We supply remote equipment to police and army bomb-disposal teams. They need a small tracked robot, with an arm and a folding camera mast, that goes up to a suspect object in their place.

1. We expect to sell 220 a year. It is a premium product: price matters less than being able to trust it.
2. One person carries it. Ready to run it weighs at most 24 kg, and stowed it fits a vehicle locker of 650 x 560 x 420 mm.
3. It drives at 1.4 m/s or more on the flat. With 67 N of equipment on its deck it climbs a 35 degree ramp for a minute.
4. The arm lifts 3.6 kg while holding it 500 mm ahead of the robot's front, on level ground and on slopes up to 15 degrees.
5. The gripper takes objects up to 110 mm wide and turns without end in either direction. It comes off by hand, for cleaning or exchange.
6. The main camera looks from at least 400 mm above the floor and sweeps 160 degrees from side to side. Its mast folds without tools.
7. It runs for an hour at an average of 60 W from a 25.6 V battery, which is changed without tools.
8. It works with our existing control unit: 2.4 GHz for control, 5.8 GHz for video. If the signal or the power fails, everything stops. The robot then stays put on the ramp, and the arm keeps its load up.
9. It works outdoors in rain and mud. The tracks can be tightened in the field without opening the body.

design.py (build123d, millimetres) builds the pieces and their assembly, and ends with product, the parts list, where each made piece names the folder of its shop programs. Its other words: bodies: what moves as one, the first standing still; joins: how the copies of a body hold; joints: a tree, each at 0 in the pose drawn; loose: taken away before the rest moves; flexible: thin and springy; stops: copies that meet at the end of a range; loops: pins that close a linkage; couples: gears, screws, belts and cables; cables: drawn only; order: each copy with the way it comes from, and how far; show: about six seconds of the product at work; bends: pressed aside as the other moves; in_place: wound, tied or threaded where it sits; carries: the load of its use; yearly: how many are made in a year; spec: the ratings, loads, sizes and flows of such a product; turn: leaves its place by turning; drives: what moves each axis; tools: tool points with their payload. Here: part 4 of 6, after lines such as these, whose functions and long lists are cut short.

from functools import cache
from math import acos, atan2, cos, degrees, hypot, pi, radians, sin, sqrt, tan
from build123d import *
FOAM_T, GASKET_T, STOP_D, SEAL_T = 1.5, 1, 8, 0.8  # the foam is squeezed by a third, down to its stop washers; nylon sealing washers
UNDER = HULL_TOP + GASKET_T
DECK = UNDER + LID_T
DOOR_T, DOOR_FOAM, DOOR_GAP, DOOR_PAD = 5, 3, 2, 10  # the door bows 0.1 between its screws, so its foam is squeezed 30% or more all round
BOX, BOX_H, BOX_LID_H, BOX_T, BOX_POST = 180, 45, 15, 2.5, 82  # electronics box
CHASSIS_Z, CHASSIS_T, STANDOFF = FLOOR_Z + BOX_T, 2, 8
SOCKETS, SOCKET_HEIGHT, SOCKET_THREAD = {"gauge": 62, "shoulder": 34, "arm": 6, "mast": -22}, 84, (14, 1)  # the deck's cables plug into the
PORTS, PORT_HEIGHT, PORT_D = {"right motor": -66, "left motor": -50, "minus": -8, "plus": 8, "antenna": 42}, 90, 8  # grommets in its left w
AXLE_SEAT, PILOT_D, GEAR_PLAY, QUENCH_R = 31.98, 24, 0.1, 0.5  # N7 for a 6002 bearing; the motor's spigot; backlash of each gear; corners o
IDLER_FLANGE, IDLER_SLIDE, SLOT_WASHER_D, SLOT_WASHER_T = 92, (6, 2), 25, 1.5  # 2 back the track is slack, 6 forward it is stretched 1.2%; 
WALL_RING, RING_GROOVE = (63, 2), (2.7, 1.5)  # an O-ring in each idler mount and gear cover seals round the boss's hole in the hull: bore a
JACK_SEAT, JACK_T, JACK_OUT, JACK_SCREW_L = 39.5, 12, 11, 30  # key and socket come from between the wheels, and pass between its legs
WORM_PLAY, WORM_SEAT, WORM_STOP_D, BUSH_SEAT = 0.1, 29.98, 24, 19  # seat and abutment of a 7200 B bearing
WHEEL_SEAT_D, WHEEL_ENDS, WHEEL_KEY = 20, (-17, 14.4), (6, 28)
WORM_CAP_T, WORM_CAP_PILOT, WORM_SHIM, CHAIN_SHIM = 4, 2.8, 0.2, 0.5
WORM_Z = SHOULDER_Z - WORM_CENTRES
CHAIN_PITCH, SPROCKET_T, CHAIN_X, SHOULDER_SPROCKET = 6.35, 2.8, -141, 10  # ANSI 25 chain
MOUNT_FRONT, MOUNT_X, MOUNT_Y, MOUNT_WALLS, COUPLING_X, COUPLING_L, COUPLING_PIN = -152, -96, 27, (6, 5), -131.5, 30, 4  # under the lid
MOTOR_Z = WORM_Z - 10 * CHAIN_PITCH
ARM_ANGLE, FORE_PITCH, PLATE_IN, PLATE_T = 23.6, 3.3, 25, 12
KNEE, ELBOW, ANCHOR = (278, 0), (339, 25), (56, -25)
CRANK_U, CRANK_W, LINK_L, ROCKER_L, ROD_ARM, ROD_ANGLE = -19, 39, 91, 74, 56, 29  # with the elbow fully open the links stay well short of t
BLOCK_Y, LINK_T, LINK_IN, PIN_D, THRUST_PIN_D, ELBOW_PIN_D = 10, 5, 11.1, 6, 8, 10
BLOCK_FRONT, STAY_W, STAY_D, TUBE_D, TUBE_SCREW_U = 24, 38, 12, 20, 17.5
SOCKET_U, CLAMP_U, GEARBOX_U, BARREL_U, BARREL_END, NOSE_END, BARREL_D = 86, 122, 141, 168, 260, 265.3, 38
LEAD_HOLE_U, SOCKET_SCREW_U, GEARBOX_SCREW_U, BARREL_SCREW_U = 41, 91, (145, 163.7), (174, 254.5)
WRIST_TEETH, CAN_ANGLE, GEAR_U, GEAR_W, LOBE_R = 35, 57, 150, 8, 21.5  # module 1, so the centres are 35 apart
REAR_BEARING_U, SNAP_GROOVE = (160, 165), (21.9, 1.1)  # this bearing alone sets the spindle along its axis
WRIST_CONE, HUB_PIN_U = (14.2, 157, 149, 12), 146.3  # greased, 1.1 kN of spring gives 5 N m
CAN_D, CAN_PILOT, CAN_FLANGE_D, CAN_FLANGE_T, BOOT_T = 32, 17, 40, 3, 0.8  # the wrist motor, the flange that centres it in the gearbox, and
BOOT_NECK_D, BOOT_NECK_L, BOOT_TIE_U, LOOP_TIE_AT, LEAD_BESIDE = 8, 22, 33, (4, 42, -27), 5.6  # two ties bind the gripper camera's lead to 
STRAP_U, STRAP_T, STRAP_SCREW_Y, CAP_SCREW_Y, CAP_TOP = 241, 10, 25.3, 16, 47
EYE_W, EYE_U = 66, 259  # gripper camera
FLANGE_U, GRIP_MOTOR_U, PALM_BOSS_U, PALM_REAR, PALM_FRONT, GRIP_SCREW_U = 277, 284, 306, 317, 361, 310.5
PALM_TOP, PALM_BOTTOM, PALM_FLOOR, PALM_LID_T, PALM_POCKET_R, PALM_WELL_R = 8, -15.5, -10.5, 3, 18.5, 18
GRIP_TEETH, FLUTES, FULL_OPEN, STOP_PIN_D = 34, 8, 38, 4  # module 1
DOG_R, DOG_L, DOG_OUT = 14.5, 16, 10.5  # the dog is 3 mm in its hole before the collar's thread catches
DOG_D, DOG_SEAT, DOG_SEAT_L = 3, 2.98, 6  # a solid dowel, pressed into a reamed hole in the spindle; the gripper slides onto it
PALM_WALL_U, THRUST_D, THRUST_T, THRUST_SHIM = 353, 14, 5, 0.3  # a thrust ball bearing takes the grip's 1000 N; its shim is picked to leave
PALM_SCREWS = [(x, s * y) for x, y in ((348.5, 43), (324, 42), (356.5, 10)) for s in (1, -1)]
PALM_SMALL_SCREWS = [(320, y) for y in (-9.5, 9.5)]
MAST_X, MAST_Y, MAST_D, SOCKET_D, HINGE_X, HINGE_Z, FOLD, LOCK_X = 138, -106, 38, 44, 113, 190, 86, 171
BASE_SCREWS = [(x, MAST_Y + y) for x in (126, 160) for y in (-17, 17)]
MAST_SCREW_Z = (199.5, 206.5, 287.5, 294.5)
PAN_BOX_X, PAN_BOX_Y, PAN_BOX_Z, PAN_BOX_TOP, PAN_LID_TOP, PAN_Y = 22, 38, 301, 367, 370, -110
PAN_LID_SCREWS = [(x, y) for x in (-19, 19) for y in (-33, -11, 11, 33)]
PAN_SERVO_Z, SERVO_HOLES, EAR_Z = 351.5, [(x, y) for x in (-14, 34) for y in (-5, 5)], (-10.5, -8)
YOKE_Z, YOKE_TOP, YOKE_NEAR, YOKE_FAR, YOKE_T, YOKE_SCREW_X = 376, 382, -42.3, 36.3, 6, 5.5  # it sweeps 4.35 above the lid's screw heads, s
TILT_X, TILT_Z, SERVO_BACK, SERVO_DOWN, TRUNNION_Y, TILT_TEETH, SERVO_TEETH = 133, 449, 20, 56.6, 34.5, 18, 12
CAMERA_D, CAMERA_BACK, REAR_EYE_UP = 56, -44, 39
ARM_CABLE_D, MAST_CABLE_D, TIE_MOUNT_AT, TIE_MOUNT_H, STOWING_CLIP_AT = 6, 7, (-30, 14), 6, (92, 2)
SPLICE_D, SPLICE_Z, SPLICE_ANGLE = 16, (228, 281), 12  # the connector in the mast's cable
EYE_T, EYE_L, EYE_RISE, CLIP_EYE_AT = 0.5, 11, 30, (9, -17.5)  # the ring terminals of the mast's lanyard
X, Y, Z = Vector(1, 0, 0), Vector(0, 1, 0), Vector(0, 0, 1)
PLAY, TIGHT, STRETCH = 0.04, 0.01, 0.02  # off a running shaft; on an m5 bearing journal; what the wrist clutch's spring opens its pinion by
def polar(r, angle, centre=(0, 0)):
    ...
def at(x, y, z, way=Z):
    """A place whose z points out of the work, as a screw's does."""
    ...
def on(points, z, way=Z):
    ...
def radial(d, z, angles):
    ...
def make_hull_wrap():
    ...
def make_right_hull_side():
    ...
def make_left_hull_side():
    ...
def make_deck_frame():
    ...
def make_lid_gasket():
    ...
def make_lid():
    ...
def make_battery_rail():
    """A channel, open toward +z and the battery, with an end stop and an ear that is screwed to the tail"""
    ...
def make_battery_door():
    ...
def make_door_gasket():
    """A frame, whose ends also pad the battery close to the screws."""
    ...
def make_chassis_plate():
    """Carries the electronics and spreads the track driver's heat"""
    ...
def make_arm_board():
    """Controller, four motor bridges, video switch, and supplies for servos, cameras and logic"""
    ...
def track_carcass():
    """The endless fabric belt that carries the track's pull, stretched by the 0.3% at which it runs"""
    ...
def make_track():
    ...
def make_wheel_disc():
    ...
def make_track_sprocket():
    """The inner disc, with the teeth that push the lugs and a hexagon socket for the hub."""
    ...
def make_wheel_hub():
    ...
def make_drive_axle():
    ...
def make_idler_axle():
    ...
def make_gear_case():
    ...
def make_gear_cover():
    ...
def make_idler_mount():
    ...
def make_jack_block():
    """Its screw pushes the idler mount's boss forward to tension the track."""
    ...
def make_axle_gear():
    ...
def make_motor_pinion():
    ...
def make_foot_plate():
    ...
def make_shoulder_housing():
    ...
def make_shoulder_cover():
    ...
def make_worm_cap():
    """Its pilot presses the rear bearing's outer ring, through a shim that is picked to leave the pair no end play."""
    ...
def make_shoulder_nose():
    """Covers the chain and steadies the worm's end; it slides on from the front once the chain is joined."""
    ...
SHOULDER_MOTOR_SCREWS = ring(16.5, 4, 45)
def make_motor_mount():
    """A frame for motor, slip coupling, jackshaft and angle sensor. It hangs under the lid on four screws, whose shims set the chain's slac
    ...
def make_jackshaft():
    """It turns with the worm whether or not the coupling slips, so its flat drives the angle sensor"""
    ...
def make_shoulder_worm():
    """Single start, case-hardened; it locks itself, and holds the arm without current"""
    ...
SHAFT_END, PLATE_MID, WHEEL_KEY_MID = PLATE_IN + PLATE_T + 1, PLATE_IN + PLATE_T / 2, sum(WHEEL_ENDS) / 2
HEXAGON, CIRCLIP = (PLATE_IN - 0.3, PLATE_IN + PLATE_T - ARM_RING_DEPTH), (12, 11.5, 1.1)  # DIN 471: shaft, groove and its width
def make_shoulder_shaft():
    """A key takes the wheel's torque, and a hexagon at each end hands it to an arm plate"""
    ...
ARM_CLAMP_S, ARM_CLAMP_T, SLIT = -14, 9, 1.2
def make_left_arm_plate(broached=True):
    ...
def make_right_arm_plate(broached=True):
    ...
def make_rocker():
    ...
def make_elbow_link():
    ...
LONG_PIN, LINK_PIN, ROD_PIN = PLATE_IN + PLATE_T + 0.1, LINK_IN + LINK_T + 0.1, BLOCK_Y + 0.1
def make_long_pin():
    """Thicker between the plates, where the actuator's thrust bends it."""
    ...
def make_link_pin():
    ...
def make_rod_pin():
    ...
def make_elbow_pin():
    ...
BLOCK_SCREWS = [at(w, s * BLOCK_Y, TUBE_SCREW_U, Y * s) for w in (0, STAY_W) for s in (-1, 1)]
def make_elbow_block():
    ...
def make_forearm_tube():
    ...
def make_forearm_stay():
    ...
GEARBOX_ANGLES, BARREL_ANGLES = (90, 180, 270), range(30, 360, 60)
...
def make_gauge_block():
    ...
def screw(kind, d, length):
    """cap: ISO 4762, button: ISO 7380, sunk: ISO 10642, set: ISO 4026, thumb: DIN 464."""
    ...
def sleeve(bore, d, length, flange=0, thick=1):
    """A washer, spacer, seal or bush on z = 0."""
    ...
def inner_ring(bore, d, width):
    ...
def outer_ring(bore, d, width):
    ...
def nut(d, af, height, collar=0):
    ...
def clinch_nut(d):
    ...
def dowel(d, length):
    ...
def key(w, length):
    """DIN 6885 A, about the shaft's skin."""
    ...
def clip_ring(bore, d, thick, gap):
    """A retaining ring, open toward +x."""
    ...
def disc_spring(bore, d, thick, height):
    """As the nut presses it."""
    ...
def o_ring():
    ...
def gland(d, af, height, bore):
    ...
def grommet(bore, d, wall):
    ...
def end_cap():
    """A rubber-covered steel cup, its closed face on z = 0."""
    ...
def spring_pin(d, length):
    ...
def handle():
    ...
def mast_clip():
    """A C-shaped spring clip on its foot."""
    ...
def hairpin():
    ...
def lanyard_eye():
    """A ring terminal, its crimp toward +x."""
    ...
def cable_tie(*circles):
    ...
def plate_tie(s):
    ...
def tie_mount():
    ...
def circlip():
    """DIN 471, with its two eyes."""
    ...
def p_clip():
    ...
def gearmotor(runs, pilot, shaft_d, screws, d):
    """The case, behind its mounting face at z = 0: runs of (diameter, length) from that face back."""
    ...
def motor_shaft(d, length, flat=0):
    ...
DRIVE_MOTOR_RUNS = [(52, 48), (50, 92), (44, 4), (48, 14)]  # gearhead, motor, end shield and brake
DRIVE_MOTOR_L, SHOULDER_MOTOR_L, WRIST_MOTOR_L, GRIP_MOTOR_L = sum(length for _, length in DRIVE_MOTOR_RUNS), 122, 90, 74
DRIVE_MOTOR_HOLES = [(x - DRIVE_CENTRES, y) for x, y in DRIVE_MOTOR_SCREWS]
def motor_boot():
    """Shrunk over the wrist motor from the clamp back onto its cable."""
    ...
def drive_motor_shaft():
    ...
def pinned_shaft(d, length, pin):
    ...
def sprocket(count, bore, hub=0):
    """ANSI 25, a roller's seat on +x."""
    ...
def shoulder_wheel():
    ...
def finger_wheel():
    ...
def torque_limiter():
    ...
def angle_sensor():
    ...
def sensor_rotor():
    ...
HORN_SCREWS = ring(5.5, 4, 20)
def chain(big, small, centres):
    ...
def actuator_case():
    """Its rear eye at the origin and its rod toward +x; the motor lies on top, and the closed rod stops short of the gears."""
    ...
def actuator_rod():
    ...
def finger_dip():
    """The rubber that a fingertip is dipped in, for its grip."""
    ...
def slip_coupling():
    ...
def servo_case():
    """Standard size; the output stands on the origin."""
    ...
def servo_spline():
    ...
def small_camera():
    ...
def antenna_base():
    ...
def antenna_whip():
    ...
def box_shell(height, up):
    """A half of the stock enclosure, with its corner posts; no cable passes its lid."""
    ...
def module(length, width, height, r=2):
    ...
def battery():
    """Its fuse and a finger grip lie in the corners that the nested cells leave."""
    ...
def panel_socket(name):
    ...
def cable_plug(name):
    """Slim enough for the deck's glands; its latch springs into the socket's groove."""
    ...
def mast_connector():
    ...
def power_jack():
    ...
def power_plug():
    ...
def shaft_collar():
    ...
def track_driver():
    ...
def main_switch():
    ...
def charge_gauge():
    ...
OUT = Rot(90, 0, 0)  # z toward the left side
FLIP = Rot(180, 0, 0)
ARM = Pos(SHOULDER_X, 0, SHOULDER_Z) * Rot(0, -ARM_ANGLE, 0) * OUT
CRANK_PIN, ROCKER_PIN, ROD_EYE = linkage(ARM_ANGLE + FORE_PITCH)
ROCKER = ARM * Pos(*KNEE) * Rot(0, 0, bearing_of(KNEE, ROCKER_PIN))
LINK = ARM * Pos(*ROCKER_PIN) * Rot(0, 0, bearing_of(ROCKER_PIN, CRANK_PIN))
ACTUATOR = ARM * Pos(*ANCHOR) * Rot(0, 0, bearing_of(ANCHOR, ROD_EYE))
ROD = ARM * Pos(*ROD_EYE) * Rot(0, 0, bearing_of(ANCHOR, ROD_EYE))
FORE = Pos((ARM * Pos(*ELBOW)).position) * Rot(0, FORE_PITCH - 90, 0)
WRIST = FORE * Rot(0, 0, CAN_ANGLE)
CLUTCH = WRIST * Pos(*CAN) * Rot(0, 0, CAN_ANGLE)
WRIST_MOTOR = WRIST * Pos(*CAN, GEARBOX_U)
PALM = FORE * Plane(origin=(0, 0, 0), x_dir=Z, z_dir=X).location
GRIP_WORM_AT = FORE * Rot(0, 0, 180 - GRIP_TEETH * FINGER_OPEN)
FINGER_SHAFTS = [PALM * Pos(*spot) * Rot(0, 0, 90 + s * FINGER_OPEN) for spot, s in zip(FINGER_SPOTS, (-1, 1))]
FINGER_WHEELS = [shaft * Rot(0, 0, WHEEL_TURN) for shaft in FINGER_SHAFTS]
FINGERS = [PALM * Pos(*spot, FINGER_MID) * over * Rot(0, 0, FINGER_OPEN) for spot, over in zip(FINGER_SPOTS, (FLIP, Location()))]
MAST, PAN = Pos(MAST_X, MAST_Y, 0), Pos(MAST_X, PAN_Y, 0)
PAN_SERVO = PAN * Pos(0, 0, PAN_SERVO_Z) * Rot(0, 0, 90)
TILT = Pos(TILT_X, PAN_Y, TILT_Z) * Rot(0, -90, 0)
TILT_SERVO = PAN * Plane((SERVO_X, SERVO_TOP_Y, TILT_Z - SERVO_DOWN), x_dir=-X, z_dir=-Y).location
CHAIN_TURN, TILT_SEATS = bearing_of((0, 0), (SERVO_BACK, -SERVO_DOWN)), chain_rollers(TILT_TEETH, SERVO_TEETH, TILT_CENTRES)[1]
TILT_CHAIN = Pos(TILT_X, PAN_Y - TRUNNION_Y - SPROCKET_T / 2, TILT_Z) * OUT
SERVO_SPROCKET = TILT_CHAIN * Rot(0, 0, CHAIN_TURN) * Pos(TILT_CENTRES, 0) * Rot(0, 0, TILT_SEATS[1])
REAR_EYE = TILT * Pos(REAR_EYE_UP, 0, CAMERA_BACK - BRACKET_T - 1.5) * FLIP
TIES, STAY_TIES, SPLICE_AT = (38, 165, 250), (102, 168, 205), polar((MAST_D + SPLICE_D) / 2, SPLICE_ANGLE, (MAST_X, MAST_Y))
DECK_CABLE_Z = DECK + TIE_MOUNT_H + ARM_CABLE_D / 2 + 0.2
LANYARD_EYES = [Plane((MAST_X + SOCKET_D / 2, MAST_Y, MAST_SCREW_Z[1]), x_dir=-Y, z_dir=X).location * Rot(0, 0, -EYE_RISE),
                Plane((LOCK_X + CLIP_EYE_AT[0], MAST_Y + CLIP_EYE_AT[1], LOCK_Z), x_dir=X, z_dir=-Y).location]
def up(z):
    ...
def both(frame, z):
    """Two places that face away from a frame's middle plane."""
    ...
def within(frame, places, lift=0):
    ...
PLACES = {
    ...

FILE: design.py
    "Shoulder wheel": [ARM],
    "Wheel key": [ARM * Pos(WHEEL_SEAT_D / 2, 0, WHEEL_KEY_MID)],
    # Upper arm and elbow
    "Left arm plate": [ARM * up(PLATE_IN)],
    "Right arm plate": [ARM * up(-PLATE_IN)],
    "Arm clamp screw, thread lock": [ARM * at(ARM_CLAMP_S, ARM_CLAMP_T, s * PLATE_MID, Y) for s in (1, -1)],
    "Arm circlip": both(ARM, HEXAGON[1] + 0.05),
    "Elbow bush": [place * FLIP for place in both(ARM * Pos(*ELBOW), SHAFT_END)],
    "Long pin": [ARM * Pos(*spot) for spot in (ANCHOR, KNEE)],
    "Pin spacer": [place for spot in (ANCHOR, KNEE) for place in both(ARM * Pos(*spot), BLOCK_Y + 0.05)],
    "Rocker": [ROCKER * up(z) for z in (BLOCK_Y - LINK_T, -BLOCK_Y)],
    "Rocker bush": both(ROCKER, BLOCK_Y - LINK_T),
    "Rod bush": both(ROD, BLOCK_Y - LINK_T),
    "Knee spacer": [ROCKER * up(-4.95)],
    "Rocker spacer": [ROCKER * Pos(ROCKER_L, 0, -4.95)],
    "Link pin": [ARM * Pos(*spot) for spot in (ROCKER_PIN, CRANK_PIN)],
    "Rod pin": [ROD],
    "Pin clip": [place for spot, half in ((ANCHOR, LONG_PIN), (KNEE, LONG_PIN), (ROD_EYE, ROD_PIN)) for place in both(ARM * Pos(*spot), half + 0.05)],
    "Link clip": [place for spot in (ROCKER_PIN, CRANK_PIN) for place in both(ARM * Pos(*spot), LINK_PIN + 0.05)],
    "Elbow link": both(LINK, LINK_IN),
    "Link bush": [place for x in (0, LINK_L) for place in both(LINK * Pos(x, 0), LINK_IN - 1)],
    "Elbow actuator": [ACTUATOR],
    "Elbow actuator rod": [ROD],
    "Elbow pin": [ARM * Pos(*ELBOW)],
    "Elbow spacer": both(ARM * Pos(*ELBOW), BLOCK_Y + 0.05),
    "Elbow collar": [ARM * Pos(*ELBOW) * FLIP * up(SHAFT_END + 0.1)],
    "Collar set screw, thread lock": [ARM * Pos(*ELBOW) * FLIP * at((ELBOW_PIN_D - PLAY) / 2 + 5, 0, SHAFT_END + 4.1, X)],
    "Shoulder cable tie": [ARM * Pos(TIES[0], 0, -PLATE_IN - PLATE_T) * Rot(0, -90, 0)],
    "Middle cable tie": [ARM * Pos(TIES[1], 0, -PLATE_IN - PLATE_T) * Rot(0, -90, 0)],
    "Elbow cable tie": [ARM * Pos(TIES[2], 0, -PLATE_IN - PLATE_T) * Rot(0, -90, 0)],
    # Forearm and wrist
    "Elbow block": [FORE],
    "Forearm tube": [FORE],
    "Lead grommet": within(FORE, radial(TUBE_D, LEAD_HOLE_U, [CAN_ANGLE])),
    "Forearm stay": [FORE * Pos(STAY_W, 0)],
    "Block screw, thread lock": within(FORE, BLOCK_SCREWS),
    "Wrist socket": [WRIST],
    "Socket screw, thread lock": within(FORE, radial(26, SOCKET_SCREW_U, range(0, 360, 90))),
    "Wrist clamp": [WRIST],
    "Wrist clamp screw, thread lock": within(WRIST, LUG_SCREWS),
    "Wrist motor screw, thread lock": [WRIST * CAN_SCREW * up(0.5)],  # its tip bears on the motor
    "Wrist gearbox": [WRIST],
    "Gearbox screw, thread lock": within(WRIST, [s for u in GEARBOX_SCREW_U for s in radial(2 * LOBE_R, u, GEARBOX_ANGLES)]),
    "Grease plug": [WRIST * at(*CAN, CAN_END)],
    "Barrel coupling": [WRIST],
    "Barrel": [FORE],
    "Barrel nose": [FORE],
    "Barrel screw, thread lock": within(FORE, [s for u in BARREL_SCREW_U for s in radial(BARREL_D, u, BARREL_ANGLES)]),
    "Front clamp": [FORE],
    "Clamp strap": [FORE],
    "Clamp cap": [FORE],

    "Strap screw, thread lock": within(FORE, strap_screws(4, STRAP_SCREW_Y)),
    "Camera bracket": [PALM * Pos(STRAP_MID, 0, CAP_TOP)],
    "Cap screw, thread lock": within(FORE, strap_screws(CAP_TOP + BRACKET_T, CAP_SCREW_Y)),
    "Small camera": [FORE * Pos(EYE_W, 0, EYE_U), REAR_EYE],
    "Small camera screw, thread lock": [place * at(-EYE_LUG, 0, -1.5 - BRACKET_T, -Z) for place in (FORE * Pos(EYE_W, 0, EYE_U), REAR_EYE)],
    "Stay cable tie": [FORE * Pos(STAY_W, 0, u) * Rot(0, 0, 90) for u in STAY_TIES],
    "Wrist motor": [WRIST_MOTOR],
    "Motor flange": [WRIST_MOTOR],
    "Motor flange screw, thread lock": within(WRIST_MOTOR, on(CAN_FLANGE_SCREWS, CAN_FLANGE_T)),
    "Motor boot": [WRIST_MOTOR],
    "Boot cable tie": [FORE * Pos(*polar(WRIST_TEETH, CAN_ANGLE), BOOT_TIE_U) * Rot(0, 0, 180)],
    "Loop cable tie": [FORE * Plane(LOOP_TIE_AT, x_dir=Y, z_dir=X).location],
    "Wrist motor shaft": [CLUTCH * up(GEARBOX_U)],
    "Clutch hub": [CLUTCH],
    "Hub pin": [CLUTCH * at(-8, 0, HUB_PIN_U, X)],
    "Wrist pinion": [CLUTCH],
    "Wrist clutch lining": [CLUTCH * up(GEAR_FRONT)],
    "Wrist clutch washer": [CLUTCH * up(159)],
    "Wrist clutch spring": [CLUTCH * up(161)],
    "Fine nut, thread lock": [CLUTCH * up(162.3), FORE * up(GEAR_U) * FLIP, PAN * up(PAN_LID_TOP - 12.5) * FLIP],
    "Wrist spindle": [FORE],
    "Spindle gear": [FORE],
    "Spindle key": [FORE * Pos(6, 0, GEAR_U + 5)],
    "Small bearing outer ring": [FORE * up(REAR_BEARING_U[0]), PAN * up(PAN_LID_TOP - 5), PAN * up(PAN_LID_TOP - 12)],
    "Small bearing inner ring": [FORE * up(REAR_BEARING_U[0]), PAN * up(PAN_LID_TOP - 5), PAN * up(PAN_LID_TOP - 12)],
    "Wrist bearing outer ring": [FORE * up(NOSE_END - 4)],
    "Wrist bearing inner ring": [FORE * up(NOSE_END - 4)],
    "Wrist O-ring": [FORE * up(258.3)],
    "Wrist snap ring": [FORE * up(REAR_BEARING_U[1] + 0.05)],
    "Slip ring": [FORE * up(135)],
    "Slip ring rotor": [FORE * up(135)],
    "Gripper socket": [FORE],
    # Gripper
    "Wrist collar": [FORE],
    "Drive dog": [FORE * Pos(DOG_R, 0, FLANGE_U + DOG_OUT - DOG_L)],
    "Gripper tube": [FORE],
    "Gripper motor": [FORE * up(GRIP_MOTOR_U)],
    "Gripper motor shaft": [GRIP_WORM_AT * up(GRIP_MOTOR_U)],
    "Gripper plug": [FORE],
    "Gripper motor screw, thread lock": within(FORE, on(GRIP_MOTOR_SCREWS, 287)),
    "Gripper clutch": [GRIP_WORM_AT * up(290)],
    "Gripper bearing outer ring": [FORE * up(PALM_REAR - 8)],
    "Gripper bearing inner ring": [FORE * up(PALM_REAR - 8)],
    "Gripper worm": [GRIP_WORM_AT],
    "Gripper housing": [PALM],
    "Gripper screw, thread lock": within(FORE, radial(38, GRIP_SCREW_U, GRIP_ANGLES)),
    "Worm bush": [FORE * up(PALM_WALL_U)],
    "Thrust shim": [FORE * up(PALM_WALL_U - THRUST_T - THRUST_SHIM)],
    "Thrust bearing shaft washer": [FORE * up(PALM_WALL_U - THRUST_T)],
    "Thrust bearing housing washer": [FORE * up(PALM_WALL_U) * FLIP],
    "Finger bush": within(PALM, on(FINGER_SPOTS, PALM_BOTTOM) + on(FINGER_SPOTS, PALM_TOP - 2)),
    "Gripper lid": [PALM],
    "Gripper lid screw, thread lock": within(PALM, on(PALM_SCREWS, PALM_TOP + PALM_LID_T)),
    "Small lid screw, thread lock": within(PALM, on(PALM_SMALL_SCREWS, PALM_TOP + PALM_LID_T)),
    "Finger wheel": FINGER_WHEELS,
    "Finger shaft": FINGER_SHAFTS,
    "Wheel pin": [shaft * at(-9 * s, 0, CROSS_PIN_W, X * s) for shaft, s in zip(FINGER_SHAFTS, (-1, 1))],
    "Finger": FINGERS,
    "Finger dip": FINGERS,
    "Finger pin": [f * at(0, -11, 0, Y) for f in FINGERS],
    "Finger screw, thread lock": [f * at(HEEL_X, HEEL_Y, 0, Y) for f in FINGERS],
    # Mast and camera head
    "Mast base": [Location()],
    "Mast base screw, thread lock": on(BASE_SCREWS, UNDER, -Z),
    "Lock post": [Pos(LOCK_X, MAST_Y, 0)],
    "Lock clip": [Pos(LOCK_X, MAST_Y, LOCK_Z)],
    "Mast hinge pin": [at(HINGE_X, MAST_Y + 25, HINGE_Z, -Y)],
    "Mast foot": [Location()],
    "Mast tube": [MAST],
    "Mast screw, thread lock": [place * up(EYE_T * (k == 1)) for k, place in enumerate(mast_screws(MAST_SCREW_Z))],
    "Lanyard eye": LANYARD_EYES,
    "Mast connector": [Pos(*SPLICE_AT)],
    "Mast cable tie": [Pos(*SPLICE_AT, SPLICE_Z[0] + 6) * Rot(0, 0, SPLICE_ANGLE - 90)],
    "Pan box": [MAST],
    "Cable clip": [Plane((MAST_X + PAN_BOX_X, *P_CLIP_AT), x_dir=-Z, z_dir=X).location],
    "Cable clip screw, thread lock": [at(MAST_X + PAN_BOX_X + 1.1, *P_CLIP_AT, X)],
    "Servo lead grommet": [at(MAST_X + PAN_BOX_X, *PAN_LEAD_AT, X)],
    "Pan lid": [MAST],
    "Pan lid screw, nylon patch": within(MAST, on(PAN_LID_SCREWS, PAN_LID_TOP)),
    "Pan servo": [PAN_SERVO],
    "Pan servo spline": [PAN * up(PAN_SERVO_Z)],
    "Servo screw, thread lock": within(PAN_SERVO, on(SERVO_HOLES, EAR_Z[0], -Z)) + within(TILT_SERVO, on(SERVO_HOLES, EAR_Z[1])),
    "Pan shaft": [PAN],
    "Pan bearing spacer": [PAN * up(PAN_LID_TOP - 7)],
    "Pan bearing shim": [PAN * up(PAN_LID_TOP - 12.5)],
    "Yoke floor": [PAN],
    "Pan shaft screw, thread lock": [PAN * up(YOKE_TOP)],
    "Servo post": [PAN * Pos(x, POST_Y) for x, _ in POST_SPOTS],
    "Servo post screw, thread lock": within(PAN, on(POST_SPOTS, YOKE_Z, -Z)),
    "Tilt servo": [TILT_SERVO],
    "Tilt servo horn": [SERVO_SPROCKET * up(-5 - SPROCKET_T / 2)],
    "Servo sprocket": [SERVO_SPROCKET],
    "Horn screw, thread lock": within(SERVO_SPROCKET, on(HORN_SCREWS, SPROCKET_T / 2)),
    "Yoke arm": [Pos(TILT_X, PAN_Y + y, TILT_Z) * OUT for y in (YOKE_NEAR, YOKE_FAR + YOKE_T)],
    "Yoke screw, thread lock": within(PAN, YOKE_SCREWS, YOKE_T),
    "Tilt bush": [Pos(TILT_X, PAN_Y + y, TILT_Z) * OUT for y in (YOKE_NEAR, YOKE_FAR + YOKE_T)],
    "Camera ring": [TILT],
    "Ring screw, thread lock": within(TILT, RING_SCREWS),
    "Main camera": [TILT],
    "Camera window": [TILT * up(25)],
    "Camera sprocket": [TILT_CHAIN],
    "Sprocket screw, thread lock": [TILT * at(x, -TRUNNION_Y - SPROCKET_T, z, -Y) for x, z in SPROCKET_SCREWS],
    "Chain side spacer": [TILT_CHAIN * up(SPROCKET_T / 2 + 0.02)],
    "Tilt washer": [TILT * at(0, TRUNNION_Y + 0.02, 0, Y)],
    "Long tilt pivot, thread lock": [TILT * at(0, -TRUNNION_Y - 14, 0, -Y)],
    "Short tilt pivot, thread lock": [TILT * at(0, TRUNNION_Y + 8, 0, Y)],
    "Tilt chain": [TILT_CHAIN * Rot(0, 0, CHAIN_TURN)],
    "Rear bracket": [TILT * up(CAMERA_BACK - BRACKET_T)],
    "Rear bracket screw, thread lock": within(TILT, on(REAR_BRACKET_SCREWS, CAMERA_BACK - BRACKET_T, -Z)),
}

if __name__ == "__main__":
    assembly = Compound(children=[
        PLACES["Hull wrap"][0] * make_hull_wrap(),  # Hull wrap-1
        PLACES["Right hull side"][0] * make_right_hull_side(),  # Right hull side-1
        PLACES["Left hull side"][0] * make_left_hull_side(),  # Left hull side-1
        PLACES["Deck frame"][0] * make_deck_frame(),  # Deck frame-1
        *[place * piece for piece in [clinch_nut(4)] for place in PLACES["Frame nut"]],  # Frame nut
        PLACES["Handle"][0] * handle(),  # Handle-1
        *[place * piece for piece in [screw("cap", 6, 25)] for place in PLACES["Handle bolt"]],  # Handle bolt
        *[place * piece for piece in [sleeve(6.4, 18, 1.6)] for place in PLACES["Handle washer"]],  # Handle washer
        *[place * piece for piece in [nut(6, 10, 5.2, 1.8)] for place in PLACES["Handle nut"]],  # Handle nut
        PLACES["Main switch"][0] * main_switch(),  # Main switch-1
        PLACES["Switch nut"][0] * nut(22, 25, 3),  # Switch nut-1
        *[place * piece for piece in [make_battery_rail()] for place in PLACES["Battery rail"]],  # Battery rail
        *[place * piece for piece in [clinch_nut(4)] for place in PLACES["Rail nut"]],  # Rail nut
        *[place * piece for piece in [sleeve(4.3, 9, SEAL_T)] for place in PLACES["Sealing washer"]],  # Sealing washer
        *[place * piece for piece in [screw("button", 4, 8)] for place in PLACES["Rail screw, thread lock"]],  # Rail screw, thread lock
        PLACES["Battery"][0] * battery(),  # Battery-1
        PLACES["Main fuse"][0] * module(19, 5, 12.5, 1),  # Main fuse-1
        PLACES["Door gasket"][0] * make_door_gasket(),  # Door gasket-1
        *[place * piece for piece in [sleeve(4.1, STOP_D, DOOR_GAP)] for place in PLACES["Door spacer"]],  # Door spacer
        *[place * piece for piece in [sleeve(4.1, STOP_D, GASKET_T)] for place in PLACES["Gasket stop"]],  # Gasket stop
        PLACES["Battery door"][0] * make_battery_door(),  # Battery door-1
        *[place * piece for piece in [screw("thumb", 4, 16)] for place in PLACES["Door thumb screw"]],  # Door thumb screw
        *[place * piece for piece in [make_gear_case()] for place in PLACES["Gear case"]],  # Gear case
        *[place * piece for piece in [make_gear_cover()] for place in PLACES["Gear cover"]],  # Gear cover
        *[place * piece for piece in [end_cap()] for place in PLACES["Gear case cap"]],  # Gear case cap
        *[place * piece for piece in [make_idler_mount()] for place in PLACES["Idler mount"]],  # Idler mount
        *[place * piece for piece in [Solid.make_torus(sum(WALL_RING) / 2, WALL_RING[1] / 2)] for place in PLACES["Wall O-ring"]],  # Wall O-ring
        *[place * piece for piece in [screw("button", 5, 12)] for place in PLACES["Gear case screw, thread lock"]],  # Gear case screw, thread lock
        *[place * piece for piece in [sleeve(5.3, SLOT_WASHER_D, SLOT_WASHER_T)] for place in PLACES["Idler washer"]],  # Idler washer
        *[place * piece for piece in [screw("button", 5, 12)] for place in PLACES["Idler screw, nylon patch"]],  # Idler screw, nylon patch
        *[place * piece for piece in [make_jack_block()] for place in PLACES["Jack block"]],  # Jack block
        *[place * piece for piece in [screw("button", 5, 12)] for place in PLACES["Jack block screw, thread lock"]],  # Jack block screw, thread lock
        *[place * piece for piece in [screw("set", 6, JACK_SCREW_L)] for place in PLACES["Jack screw"]],  # Jack screw
        *[place * piece for piece in [nut(6, 10, 5.2)] for place in PLACES["Jack lock nut"]],  # Jack lock nut
        *[place * piece for piece in [outer_ring(15, 32, 9)] for place in PLACES["Axle bearing outer ring"]],  # Axle bearing outer ring
        *[place * piece for piece in [inner_ring(15, 32, 9)] for place in PLACES["Axle bearing inner ring"]],  # Axle bearing inner ring
        *[place * piece for piece in [sleeve(15, 26, 7)] for place in PLACES["Axle seal"]],  # Axle seal
        *[place * piece for piece in [clip_ring(28, 33.7, 1.2, 7)] for place in PLACES["Idler circlip"]],  # Idler circlip
        *[place * piece for piece in [make_drive_axle()] for place in PLACES["Drive axle"]],  # Drive axle
        *[place * piece for piece in [make_idler_axle()] for place in PLACES["Idler axle"]],  # Idler axle
        *[place * piece for piece in [make_axle_gear()] for place in PLACES["Axle gear"]],  # Axle gear
        *[place * piece for piece in [key(5, 10)] for place in PLACES["Gear key"]],  # Gear key
        *[place * piece for piece in [gearmotor(DRIVE_MOTOR_RUNS, PILOT_D, 15, DRIVE_MOTOR_HOLES, 4)] for place in PLACES["Drive motor"]],  # Drive motor
        *[place * piece for piece in [drive_motor_shaft()] for place in PLACES["Drive motor shaft"]],  # Drive motor shaft
        *[place * piece for piece in [screw("sunk", 4, 12)] for place in PLACES["Drive motor screw, thread lock"]],  # Drive motor screw, thread lock
        *[place * piece for piece in [make_motor_pinion()] for place in PLACES["Motor pinion"]],  # Motor pinion
        *[place * piece for piece in [key(4, 10)] for place in PLACES["Pinion key"]],  # Pinion key
        *[place * piece for piece in [sleeve(4.3, 16, 1.5)] for place in PLACES["Pinion washer"]],  # Pinion washer
        *[place * piece for piece in [screw("button", 4, 8)] for place in PLACES["Pinion screw, thread lock"]],  # Pinion screw, thread lock
        *[place * piece for piece in [key(4, 25)] for place in PLACES["Hub key"]],  # Hub key
        *[place * piece for piece in [make_wheel_hub()] for place in PLACES["Wheel hub"]],  # Wheel hub
        *[place * piece for piece in [make_track_sprocket()] for place in PLACES["Track sprocket"]],  # Track sprocket
        *[place * piece for piece in [make_wheel_disc()] for place in PLACES["Wheel disc"]],  # Wheel disc
        *[place * piece for piece in [screw("cap", 3, 16)] for place in PLACES["Rim screw, nylon patch"]],  # Rim screw, nylon patch
        *[place * piece for piece in [sleeve(5.3, 15, 1.2)] for place in PLACES["Axle washer"]],  # Axle washer
        *[place * piece for piece in [screw("button", 5, 12)] for place in PLACES["Axle screw, thread lock"]],  # Axle screw, thread lock
        *[place * piece for piece in [make_track()] for place in PLACES["Track"]],  # Track
        *[place * piece for piece in [track_carcass()] for place in PLACES["Track carcass"]],  # Track carcass
        PLACES["Electronics box"][0] * box_shell(BOX_H, True),  # Electronics box-1
        PLACES["Electronics box lid"][0] * box_shell(BOX_LID_H, False),  # Electronics box lid-1
        *[place * piece for piece in [screw("cap", 4, 16)] for place in PLACES["Box lid screw"]],  # Box lid screw
        PLACES["Gauge socket"][0] * panel_socket("gauge"),  # Gauge socket-1
        PLACES["Shoulder socket"][0] * panel_socket("shoulder"),  # Shoulder socket-1
        PLACES["Arm socket"][0] * panel_socket("arm"),  # Arm socket-1
        PLACES["Mast socket"][0] * panel_socket("mast"),  # Mast socket-1
        *[place * piece for piece in [nut(SOCKET_THREAD[0], 17, 3)] for place in PLACES["Socket nut"]],  # Socket nut
        PLACES["Gauge plug"][0] * cable_plug("gauge"),  # Gauge plug-1
        PLACES["Shoulder plug"][0] * cable_plug("shoulder"),  # Shoulder plug-1
        PLACES["Arm plug"][0] * cable_plug("arm"),  # Arm plug-1
        PLACES["Mast plug"][0] * cable_plug("mast"),  # Mast plug-1
        *[place * piece for piece in [grommet(5.2, PORT_D, BOX_T)] for place in PLACES["Box grommet"]],  # Box grommet
        PLACES["Chassis plate"][0] * make_chassis_plate(),  # Chassis plate-1
        *[place * piece for piece in [clinch_nut(4)] for place in PLACES["Chassis nut"]],  # Chassis nut
        *[place * piece for piece in [screw("button", 4, 10)] for place in PLACES["Chassis screw, nylon patch"]],  # Chassis screw, nylon patch
        *[place * piece for piece in [sleeve(3, 4.2, STANDOFF)] for place in PLACES["Board standoff"]],  # Board standoff
        PLACES["Arm board"][0] * make_arm_board(),  # Arm board-1
        *[place * piece for piece in [screw("button", 3, 6)] for place in PLACES["Board screw, nylon patch"]],  # Board screw, nylon patch
        PLACES["Track driver"][0] * track_driver(),  # Track driver-1
        *[place * piece for piece in [dowel(3, 10)] for place in PLACES["Driver stud"]],  # Driver stud
        *[place * piece for piece in [nut(3, 5.5, 2.4, 1.6)] for place in PLACES["Driver nut"]],  # Driver nut
        PLACES["Receiver"][0] * module(42, 26, 13),  # Receiver-1
        PLACES["Video transmitter"][0] * module(48, 32, 16),  # Video transmitter-1
        PLACES["Lid gasket"][0] * make_lid_gasket(),  # Lid gasket-1
        PLACES["Lid"][0] * make_lid(),  # Lid-1
        *[place * piece for piece in [screw("sunk", 4, 10)] for place in PLACES["Lid screw, nylon patch"]],  # Lid screw, nylon patch
        *[place * piece for piece in [clinch_nut(5)] for place in PLACES["Foot nut"]],  # Foot nut
        PLACES["Rest post"][0] * make_rest_post(),  # Rest post-1
        PLACES["Post foot"][0] * make_post_foot(),  # Post foot-1
        PLACES["Post screw, thread lock"][0] * screw("sunk", 4, 12),  # Post screw, thread lock-1
        *[place * piece for piece in [screw("cap", 3, 8)] for place in PLACES["Post foot screw, thread lock"]],  # Post foot screw, thread lock
        *[place * piece for piece in [make_cradle_post()] for place in PLACES["Cradle post"]],  # Cradle post
        PLACES["Cradle saddle"][0] * make_cradle_saddle(),  # Cradle saddle-1
        *[place * piece for piece in [screw("button", 4, 12)] for place in PLACES["Cradle screw, nylon patch"]],  # Cradle screw, nylon patch
        PLACES["Mast clip"][0] * mast_clip(),  # Mast clip-1
        *[place * piece for piece in [screw("button", 4, 12)] for place in PLACES["Clip screw, nylon patch"]],  # Clip screw, nylon patch
        PLACES["Gauge block"][0] * make_gauge_block(),  # Gauge block-1
        PLACES["Charge gauge"][0] * charge_gauge(),  # Charge gauge-1
        *[place * piece for piece in [screw("button", 3, 12)] for place in PLACES["Gauge screw, thread lock"]],  # Gauge screw, thread lock
        PLACES["Antenna gland"][0] * gland(20, 24, 33, 12),  # Antenna gland-1
        PLACES["Antenna gland nut"][0] * nut(20, 26, 5),  # Antenna gland nut-1
        PLACES["Antenna base"][0] * antenna_base(),  # Antenna base-1
        PLACES["Antenna whip"][0] * antenna_whip(),  # Antenna whip-1
        PLACES["Mast gland"][0] * gland(20, 24, 26, MAST_CABLE_D + 0.2),  # Mast gland-1
        PLACES["Mast gland nut"][0] * nut(20, 26, 5),  # Mast gland nut-1
        PLACES["Arm gland"][0] * gland(16, 19, 22, ARM_CABLE_D + 0.2),  # Arm gland-1
        PLACES["Arm gland nut"][0] * nut(16, 22, 5),  # Arm gland nut-1
        PLACES["Tie mount"][0] * tie_mount(),  # Tie mount-1
        PLACES["Deck cable tie"][0] * cable_tie((0, DECK_CABLE_Z - DECK, ARM_CABLE_D / 2 + 0.2), (-2.95, TIE_MOUNT_H - 1.45, 0.15), (2.95, TIE_MOUNT_H - 1.45, 0.15)),  # Deck cable tie-1
        PLACES["Stowing clip"][0] * hairpin(),  # Stowing clip-1
        PLACES["Foot plate"][0] * make_foot_plate(),  # Foot plate-1
        *[place * piece for piece in [screw("button", 5, 20)] for place in PLACES["Foot front screw, thread lock"]],  # Foot front screw, thread lock
        *[place * piece for piece in [screw("button", 5, 12)] for place in PLACES["Foot screw, thread lock"]],  # Foot screw, thread lock
        PLACES["Shoulder housing"][0] * make_shoulder_housing(),  # Shoulder housing-1
        *[place * piece for piece in [screw("sunk", 5, 14)] for place in PLACES["Housing screw, thread lock"]],  # Housing screw, thread lock
        PLACES["Shoulder cover"][0] * make_shoulder_cover(),  # Shoulder cover-1
        *[place * piece for piece in [screw("sunk", 3, 8)] for place in PLACES["Shoulder cover screw, thread lock"]],  # Shoulder cover screw, thread lock
        PLACES["Shoulder nose"][0] * make_shoulder_nose(),  # Shoulder nose-1
        *[place * piece for piece in [screw("cap", 3, 30)] for place in PLACES["Nose screw, thread lock"]],  # Nose screw, thread lock
        PLACES["Nose bush"][0] * sleeve(8, 12, 7),  # Nose bush-1
        *[place * piece for piece in [sleeve(15, 19, 7.5, 25, 1.4)] for place in PLACES["Shoulder bush"]],  # Shoulder bush
        *[place * piece for piece in [outer_ring(10, 30, 9)] for place in PLACES["Worm bearing outer ring"]],  # Worm bearing outer ring
        *[place * piece for piece in [inner_ring(10, 30, 9)] for place in PLACES["Worm bearing inner ring"]],  # Worm bearing inner ring
        PLACES["Worm shim"][0] * sleeve(WORM_STOP_D, 29.8, WORM_SHIM),  # Worm shim-1
        PLACES["Worm cap"][0] * make_worm_cap(),  # Worm cap-1
        *[place * piece for piece in [screw("button", 4, 10)] for place in PLACES["Worm cap screw, thread lock"]],  # Worm cap screw, thread lock
        PLACES["Shoulder worm"][0] * make_shoulder_worm(),  # Shoulder worm-1
        *[place * piece for piece in [sprocket(SHOULDER_SPROCKET, 10, 14)] for place in PLACES["Shoulder sprocket"]],  # Shoulder sprocket
        *[place * piece for piece in [spring_pin(3, 14)] for place in PLACES["Sprocket pin"]],  # Sprocket pin
        PLACES["Shoulder chain"][0] * chain(SHOULDER_SPROCKET, SHOULDER_SPROCKET, WORM_Z - MOTOR_Z),  # Shoulder chain-1
        PLACES["Motor mount"][0] * make_motor_mount(),  # Motor mount-1
        *[place * piece for piece in [sleeve(5.1, 10, CHAIN_SHIM)] for place in PLACES["Chain shim"]],  # Chain shim
        *[place * piece for piece in [screw("sunk", 4, 16)] for place in PLACES["Mount screw, thread lock"]],  # Mount screw, thread lock
        PLACES["Shoulder motor"][0] * gearmotor([(42, 52), (41, SHOULDER_MOTOR_L - 58), (30, 6)], 20, 10, SHOULDER_MOTOR_SCREWS, 4),  # Shoulder motor-1
        PLACES["Shoulder motor shaft"][0] * pinned_shaft(10, 18, MOUNT_X - COUPLING_X - COUPLING_L + COUPLING_PIN),  # Shoulder motor shaft-1
        *[place * piece for piece in [screw("sunk", 4, 12)] for place in PLACES["Shoulder motor screw, thread lock"]],  # Shoulder motor screw, thread lock
        PLACES["Shoulder clutch"][0] * torque_limiter(),  # Shoulder clutch-1
        *[place * piece for piece in [spring_pin(3, 16)] for place in PLACES["Clutch pin"]],  # Clutch pin
        PLACES["Jackshaft"][0] * make_jackshaft(),  # Jackshaft-1
        PLACES["Jackshaft bush"][0] * sleeve(10, 12, MOUNT_WALLS[0]),  # Jackshaft bush-1
        PLACES["Shoulder sensor"][0] * angle_sensor(),  # Shoulder sensor-1
        PLACES["Shoulder sensor rotor"][0] * sensor_rotor(),  # Shoulder sensor rotor-1
        *[place * piece for piece in [screw("button", 3, 8)] for place in PLACES["Sensor screw, thread lock"]],  # Sensor screw, thread lock
        PLACES["Shoulder shaft"][0] * make_shoulder_shaft(),  # Shoulder shaft-1
        PLACES["Shoulder wheel"][0] * shoulder_wheel(),  # Shoulder wheel-1
        PLACES["Wheel key"][0] * key(*WHEEL_KEY),  # Wheel key-1
        PLACES["Left arm plate"][0] * make_left_arm_plate(),  # Left arm plate-1
        PLACES["Right arm plate"][0] * make_right_arm_plate(),  # Right arm plate-1
        *[place * piece for piece in [screw("cap", 4, 16)] for place in PLACES["Arm clamp screw, thread lock"]],  # Arm clamp screw, thread lock
        *[place * piece for piece in [circlip()] for place in PLACES["Arm circlip"]],  # Arm circlip
        *[place * piece for piece in [sleeve(10, 12, 13, 17)] for place in PLACES["Elbow bush"]],  # Elbow bush
        *[place * piece for piece in [make_long_pin()] for place in PLACES["Long pin"]],  # Long pin
        *[place * piece for piece in [sleeve(10.2, 13, 14.9)] for place in PLACES["Pin spacer"]],  # Pin spacer
        *[place * piece for piece in [make_rocker()] for place in PLACES["Rocker"]],  # Rocker
        *[place * piece for piece in [sleeve(10, 12, LINK_T)] for place in PLACES["Rocker bush"]],  # Rocker bush
        *[place * piece for piece in [sleeve(8, 10, LINK_T)] for place in PLACES["Rod bush"]],  # Rod bush
        PLACES["Knee spacer"][0] * sleeve(10.2, 13, 9.9),  # Knee spacer-1
        PLACES["Rocker spacer"][0] * sleeve(6.2, 13, 9.9),  # Rocker spacer-1
        *[place * piece for piece in [make_link_pin()] for place in PLACES["Link pin"]],  # Link pin
        PLACES["Rod pin"][0] * make_rod_pin(),  # Rod pin-1
        *[place * piece for piece in [clip_ring(6, 12, 0.7, 5.1)] for place in PLACES["Pin clip"]],  # Pin clip
        *[place * piece for piece in [clip_ring(5, 11, 0.7, 4.2)] for place in PLACES["Link clip"]],  # Link clip
        *[place * piece for piece in [make_elbow_link()] for place in PLACES["Elbow link"]],  # Elbow link
        *[place * piece for piece in [sleeve(6, 8, 6, 12)] for place in PLACES["Link bush"]],  # Link bush
        PLACES["Elbow actuator"][0] * actuator_case(),  # Elbow actuator-1
        PLACES["Elbow actuator rod"][0] * actuator_rod(),  # Elbow actuator rod-1
        PLACES["Elbow pin"][0] * make_elbow_pin(),  # Elbow pin-1
        *[place * piece for piece in [sleeve(10.2, 13, 14.9)] for place in PLACES["Elbow spacer"]],  # Elbow spacer
        PLACES["Elbow collar"][0] * shaft_collar(),  # Elbow collar-1
        PLACES["Collar set screw, thread lock"][0] * screw("set", 4, 5),  # Collar set screw, thread lock-1
        PLACES["Shoulder cable tie"][0] * plate_tie(TIES[0]),  # Shoulder cable tie-1
        PLACES["Middle cable tie"][0] * plate_tie(TIES[1]),  # Middle cable tie-1
        PLACES["Elbow cable tie"][0] * plate_tie(TIES[2]),  # Elbow cable tie-1
        PLACES["Elbow block"][0] * make_elbow_block(),  # Elbow block-1
        PLACES["Forearm tube"][0] * make_forearm_tube(),  # Forearm tube-1
        PLACES["Lead grommet"][0] * grommet(2.7, 5, 3),  # Lead grommet-1
        PLACES["Forearm stay"][0] * make_forearm_stay(),  # Forearm stay-1
        *[place * piece for piece in [screw("button", 3, 8)] for place in PLACES["Block screw, thread lock"]],  # Block screw, thread lock
        PLACES["Wrist socket"][0] * make_wrist_socket(),  # Wrist socket-1
        *[place * piece for piece in [screw("button", 3, 6)] for place in PLACES["Socket screw, thread lock"]],  # Socket screw, thread lock
        PLACES["Wrist clamp"][0] * make_wrist_clamp(),  # Wrist clamp-1
        *[place * piece for piece in [screw("cap", 3, 12)] for place in PLACES["Wrist clamp screw, thread lock"]],  # Wrist clamp screw, thread lock
        PLACES["Wrist motor screw, thread lock"][0] * screw("button", 3, 6),  # Wrist motor screw, thread lock-1
        PLACES["Wrist gearbox"][0] * make_wrist_gearbox(),  # Wrist gearbox-1

        *[place * piece for piece in [screw("cap", 3, 6)] for place in PLACES["Gearbox screw, thread lock"]],  # Gearbox screw, thread lock
        PLACES["Grease plug"][0] * screw("button", 4, 6),  # Grease plug-1
        PLACES["Barrel coupling"][0] * make_barrel_coupling(),  # Barrel coupling-1
        PLACES["Barrel"][0] * make_barrel(),  # Barrel-1
        PLACES["Barrel nose"][0] * make_barrel_nose(),  # Barrel nose-1
        *[place * piece for piece in [screw("cap", 3, 6)] for place in PLACES["Barrel screw, thread lock"]],  # Barrel screw, thread lock
        PLACES["Front clamp"][0] * make_front_clamp(),  # Front clamp-1
        PLACES["Clamp strap"][0] * make_clamp_strap(),  # Clamp strap-1
        PLACES["Clamp cap"][0] * make_clamp_cap(),  # Clamp cap-1
        *[place * piece for piece in [screw("cap", 3, 10)] for place in PLACES["Strap screw, thread lock"]],  # Strap screw, thread lock
        PLACES["Camera bracket"][0] * make_camera_bracket(),  # Camera bracket-1
        *[place * piece for piece in [screw("button", 4, 16)] for place in PLACES["Cap screw, thread lock"]],  # Cap screw, thread lock
        *[place * piece for piece in [small_camera()] for place in PLACES["Small camera"]],  # Small camera
        *[place * piece for piece in [screw("cap", 2, 6)] for place in PLACES["Small camera screw, thread lock"]],  # Small camera screw, thread lock
        *[place * piece for piece in [cable_tie((0, 7.7, 1.7), (0, 0, STAY_D / 2))] for place in PLACES["Stay cable tie"]],  # Stay cable tie
        PLACES["Wrist motor"][0] * gearmotor([(CAN_D, WRIST_MOTOR_L - 8), (24, 4), (12, 4)], CAN_PILOT, 8, CAN_FLANGE_SCREWS, 3),  # Wrist motor-1
        PLACES["Motor flange"][0] * make_motor_flange(),  # Motor flange-1
        *[place * piece for piece in [screw("sunk", 3, 8)] for place in PLACES["Motor flange screw, thread lock"]],  # Motor flange screw, thread lock
        PLACES["Motor boot"][0] * motor_boot(),  # Motor boot-1
        PLACES["Boot cable tie"][0] * cable_tie((0, LEAD_BESIDE, 1.6), (0, 0, BOOT_NECK_D / 2)),  # Boot cable tie-1
        PLACES["Loop cable tie"][0] * cable_tie((0, LEAD_BESIDE - 1, 1.6), (0, 0, ARM_CABLE_D / 2 + 0.1)),  # Loop cable tie-1
        PLACES["Wrist motor shaft"][0] * pinned_shaft(8, 13.5, HUB_PIN_U - GEARBOX_U),  # Wrist motor shaft-1
        PLACES["Clutch hub"][0] * make_clutch_hub(),  # Clutch hub-1
        PLACES["Hub pin"][0] * spring_pin(3, 16),  # Hub pin-1
        PLACES["Wrist pinion"][0] * make_wrist_pinion(),  # Wrist pinion-1
        PLACES["Wrist clutch lining"][0] * sleeve(12.2, 23, 1),  # Wrist clutch lining-1
        PLACES["Wrist clutch washer"][0] * sleeve(10.5, 20, 2),  # Wrist clutch washer-1
        PLACES["Wrist clutch spring"][0] * disc_spring(10.2, 20, 1.1, 1.3),  # Wrist clutch spring-1
        *[place * piece for piece in [nut(10, 16, 5)] for place in PLACES["Fine nut, thread lock"]],  # Fine nut, thread lock
        PLACES["Wrist spindle"][0] * make_wrist_spindle(),  # Wrist spindle-1
        PLACES["Spindle gear"][0] * make_spindle_gear(),  # Spindle gear-1
        PLACES["Spindle key"][0] * key(3, 8),  # Spindle key-1
        *[place * piece for piece in [outer_ring(12, 21, 5)] for place in PLACES["Small bearing outer ring"]],  # Small bearing outer ring
        *[place * piece for piece in [inner_ring(12, 21, 5)] for place in PLACES["Small bearing inner ring"]],  # Small bearing inner ring
        PLACES["Wrist bearing outer ring"][0] * outer_ring(25, 32, 4),  # Wrist bearing outer ring-1
        PLACES["Wrist bearing inner ring"][0] * inner_ring(25, 32, 4),  # Wrist bearing inner ring-1
        PLACES["Wrist O-ring"][0] * o_ring(),  # Wrist O-ring-1
        PLACES["Wrist snap ring"][0] * clip_ring(18.4, SNAP_GROOVE[0], 1, 5),  # Wrist snap ring-1
        PLACES["Slip ring"][0] * gearmotor([(12.5, 19)], 0, 4.8, [], 2),  # Slip ring-1
        PLACES["Slip ring rotor"][0] * motor_shaft(4.8, 14),  # Slip ring rotor-1
        PLACES["Gripper socket"][0] * power_jack(),  # Gripper socket-1
        PLACES["Wrist collar"][0] * make_wrist_collar(),  # Wrist collar-1
        PLACES["Drive dog"][0] * dowel(DOG_D, DOG_L),  # Drive dog-1
        PLACES["Gripper tube"][0] * make_gripper_tube(),  # Gripper tube-1
        PLACES["Gripper motor"][0] * gearmotor([(22, GRIP_MOTOR_L)], 7.9, 4, GRIP_MOTOR_SCREWS, 2),  # Gripper motor-1
        PLACES["Gripper motor shaft"][0] * motor_shaft(4, 13.5, 8),  # Gripper motor shaft-1
        PLACES["Gripper plug"][0] * power_plug(),  # Gripper plug-1
        *[place * piece for piece in [screw("cap", 2, 6)] for place in PLACES["Gripper motor screw, thread lock"]],  # Gripper motor screw, thread lock
        PLACES["Gripper clutch"][0] * slip_coupling(),  # Gripper clutch-1
        PLACES["Gripper bearing outer ring"][0] * outer_ring(8, 19, 6),  # Gripper bearing outer ring-1
        PLACES["Gripper bearing inner ring"][0] * inner_ring(8, 19, 6),  # Gripper bearing inner ring-1
        PLACES["Gripper worm"][0] * make_gripper_worm(),  # Gripper worm-1
        PLACES["Gripper housing"][0] * make_gripper_housing(),  # Gripper housing-1
        *[place * piece for piece in [screw("button", 3, 8)] for place in PLACES["Gripper screw, thread lock"]],  # Gripper screw, thread lock
        PLACES["Worm bush"][0] * sleeve(6, 10, PALM_FRONT - PALM_WALL_U),  # Worm bush-1
        PLACES["Thrust shim"][0] * sleeve(6, 12, THRUST_SHIM),  # Thrust shim-1
        PLACES["Thrust bearing shaft washer"][0] * sleeve(6, THRUST_D - 0.2, THRUST_T - 1.55),  # Thrust bearing shaft washer-1
        PLACES["Thrust bearing housing washer"][0] * sleeve(6.2, THRUST_D, 1.5),  # Thrust bearing housing washer-1
        *[place * piece for piece in [sleeve(10, 12, 5)] for place in PLACES["Finger bush"]],  # Finger bush
        PLACES["Gripper lid"][0] * make_gripper_lid(),  # Gripper lid-1
        *[place * piece for piece in [screw("sunk", 3, 8)] for place in PLACES["Gripper lid screw, thread lock"]],  # Gripper lid screw, thread lock
        *[place * piece for piece in [screw("sunk", 2, 6)] for place in PLACES["Small lid screw, thread lock"]],  # Small lid screw, thread lock
        *[place * piece for piece in [finger_wheel()] for place in PLACES["Finger wheel"]],  # Finger wheel
        *[place * piece for piece in [make_finger_shaft()] for place in PLACES["Finger shaft"]],  # Finger shaft
        *[place * piece for piece in [dowel(STOP_PIN_D, 24)] for place in PLACES["Wheel pin"]],  # Wheel pin
        *[place * piece for piece in [make_finger()] for place in PLACES["Finger"]],  # Finger
        *[place * piece for piece in [finger_dip()] for place in PLACES["Finger dip"]],  # Finger dip
        *[place * piece for piece in [spring_pin(2.5, 22)] for place in PLACES["Finger pin"]],  # Finger pin
        *[place * piece for piece in [screw("cap", 3, 16)] for place in PLACES["Finger screw, thread lock"]],  # Finger screw, thread lock
        PLACES["Mast base"][0] * make_mast_base(),  # Mast base-1
        *[place * piece for piece in [screw("button", 4, 8)] for place in PLACES["Mast base screw, thread lock"]],  # Mast base screw, thread lock
        PLACES["Lock post"][0] * make_lock_post(),  # Lock post-1
        PLACES["Lock clip"][0] * hairpin(),  # Lock clip-1
        PLACES["Mast hinge pin"][0] * dowel(5, 50),  # Mast hinge pin-1
        PLACES["Mast foot"][0] * make_mast_foot(),  # Mast foot-1
        PLACES["Mast tube"][0] * make_mast_tube(),  # Mast tube-1
        *[place * piece for piece in [screw("button", 3, 8)] for place in PLACES["Mast screw, thread lock"]],  # Mast screw, thread lock
        *[place * piece for piece in [lanyard_eye()] for place in PLACES["Lanyard eye"]],  # Lanyard eye
        PLACES["Mast connector"][0] * mast_connector(),  # Mast connector-1
        PLACES["Mast cable tie"][0] * cable_tie((0, 0, SPLICE_D / 2), (0, -(MAST_D + SPLICE_D) / 2, MAST_D / 2)),  # Mast cable tie-1
        PLACES["Pan box"][0] * make_pan_box(),  # Pan box-1
        PLACES["Cable clip"][0] * p_clip(),  # Cable clip-1
        PLACES["Cable clip screw, thread lock"][0] * screw("button", 4, 6),  # Cable clip screw, thread lock-1
        PLACES["Servo lead grommet"][0] * grommet(3.2, 7, 6),  # Servo lead grommet-1
        PLACES["Pan lid"][0] * make_pan_lid(),  # Pan lid-1
        *[place * piece for piece in [screw("button", 3, 8)] for place in PLACES["Pan lid screw, nylon patch"]],  # Pan lid screw, nylon patch
        PLACES["Pan servo"][0] * servo_case(),  # Pan servo-1
        PLACES["Pan servo spline"][0] * servo_spline(),  # Pan servo spline-1
        *[place * piece for piece in [screw("button", 3, 8)] for place in PLACES["Servo screw, thread lock"]],  # Servo screw, thread lock
        PLACES["Pan shaft"][0] * make_pan_shaft(),  # Pan shaft-1
        PLACES["Pan bearing spacer"][0] * sleeve(12.1, 14, 2),  # Pan bearing spacer-1
        PLACES["Pan bearing shim"][0] * sleeve(10.1, 14, 0.5),  # Pan bearing shim-1
        PLACES["Yoke floor"][0] * make_yoke_floor(),  # Yoke floor-1
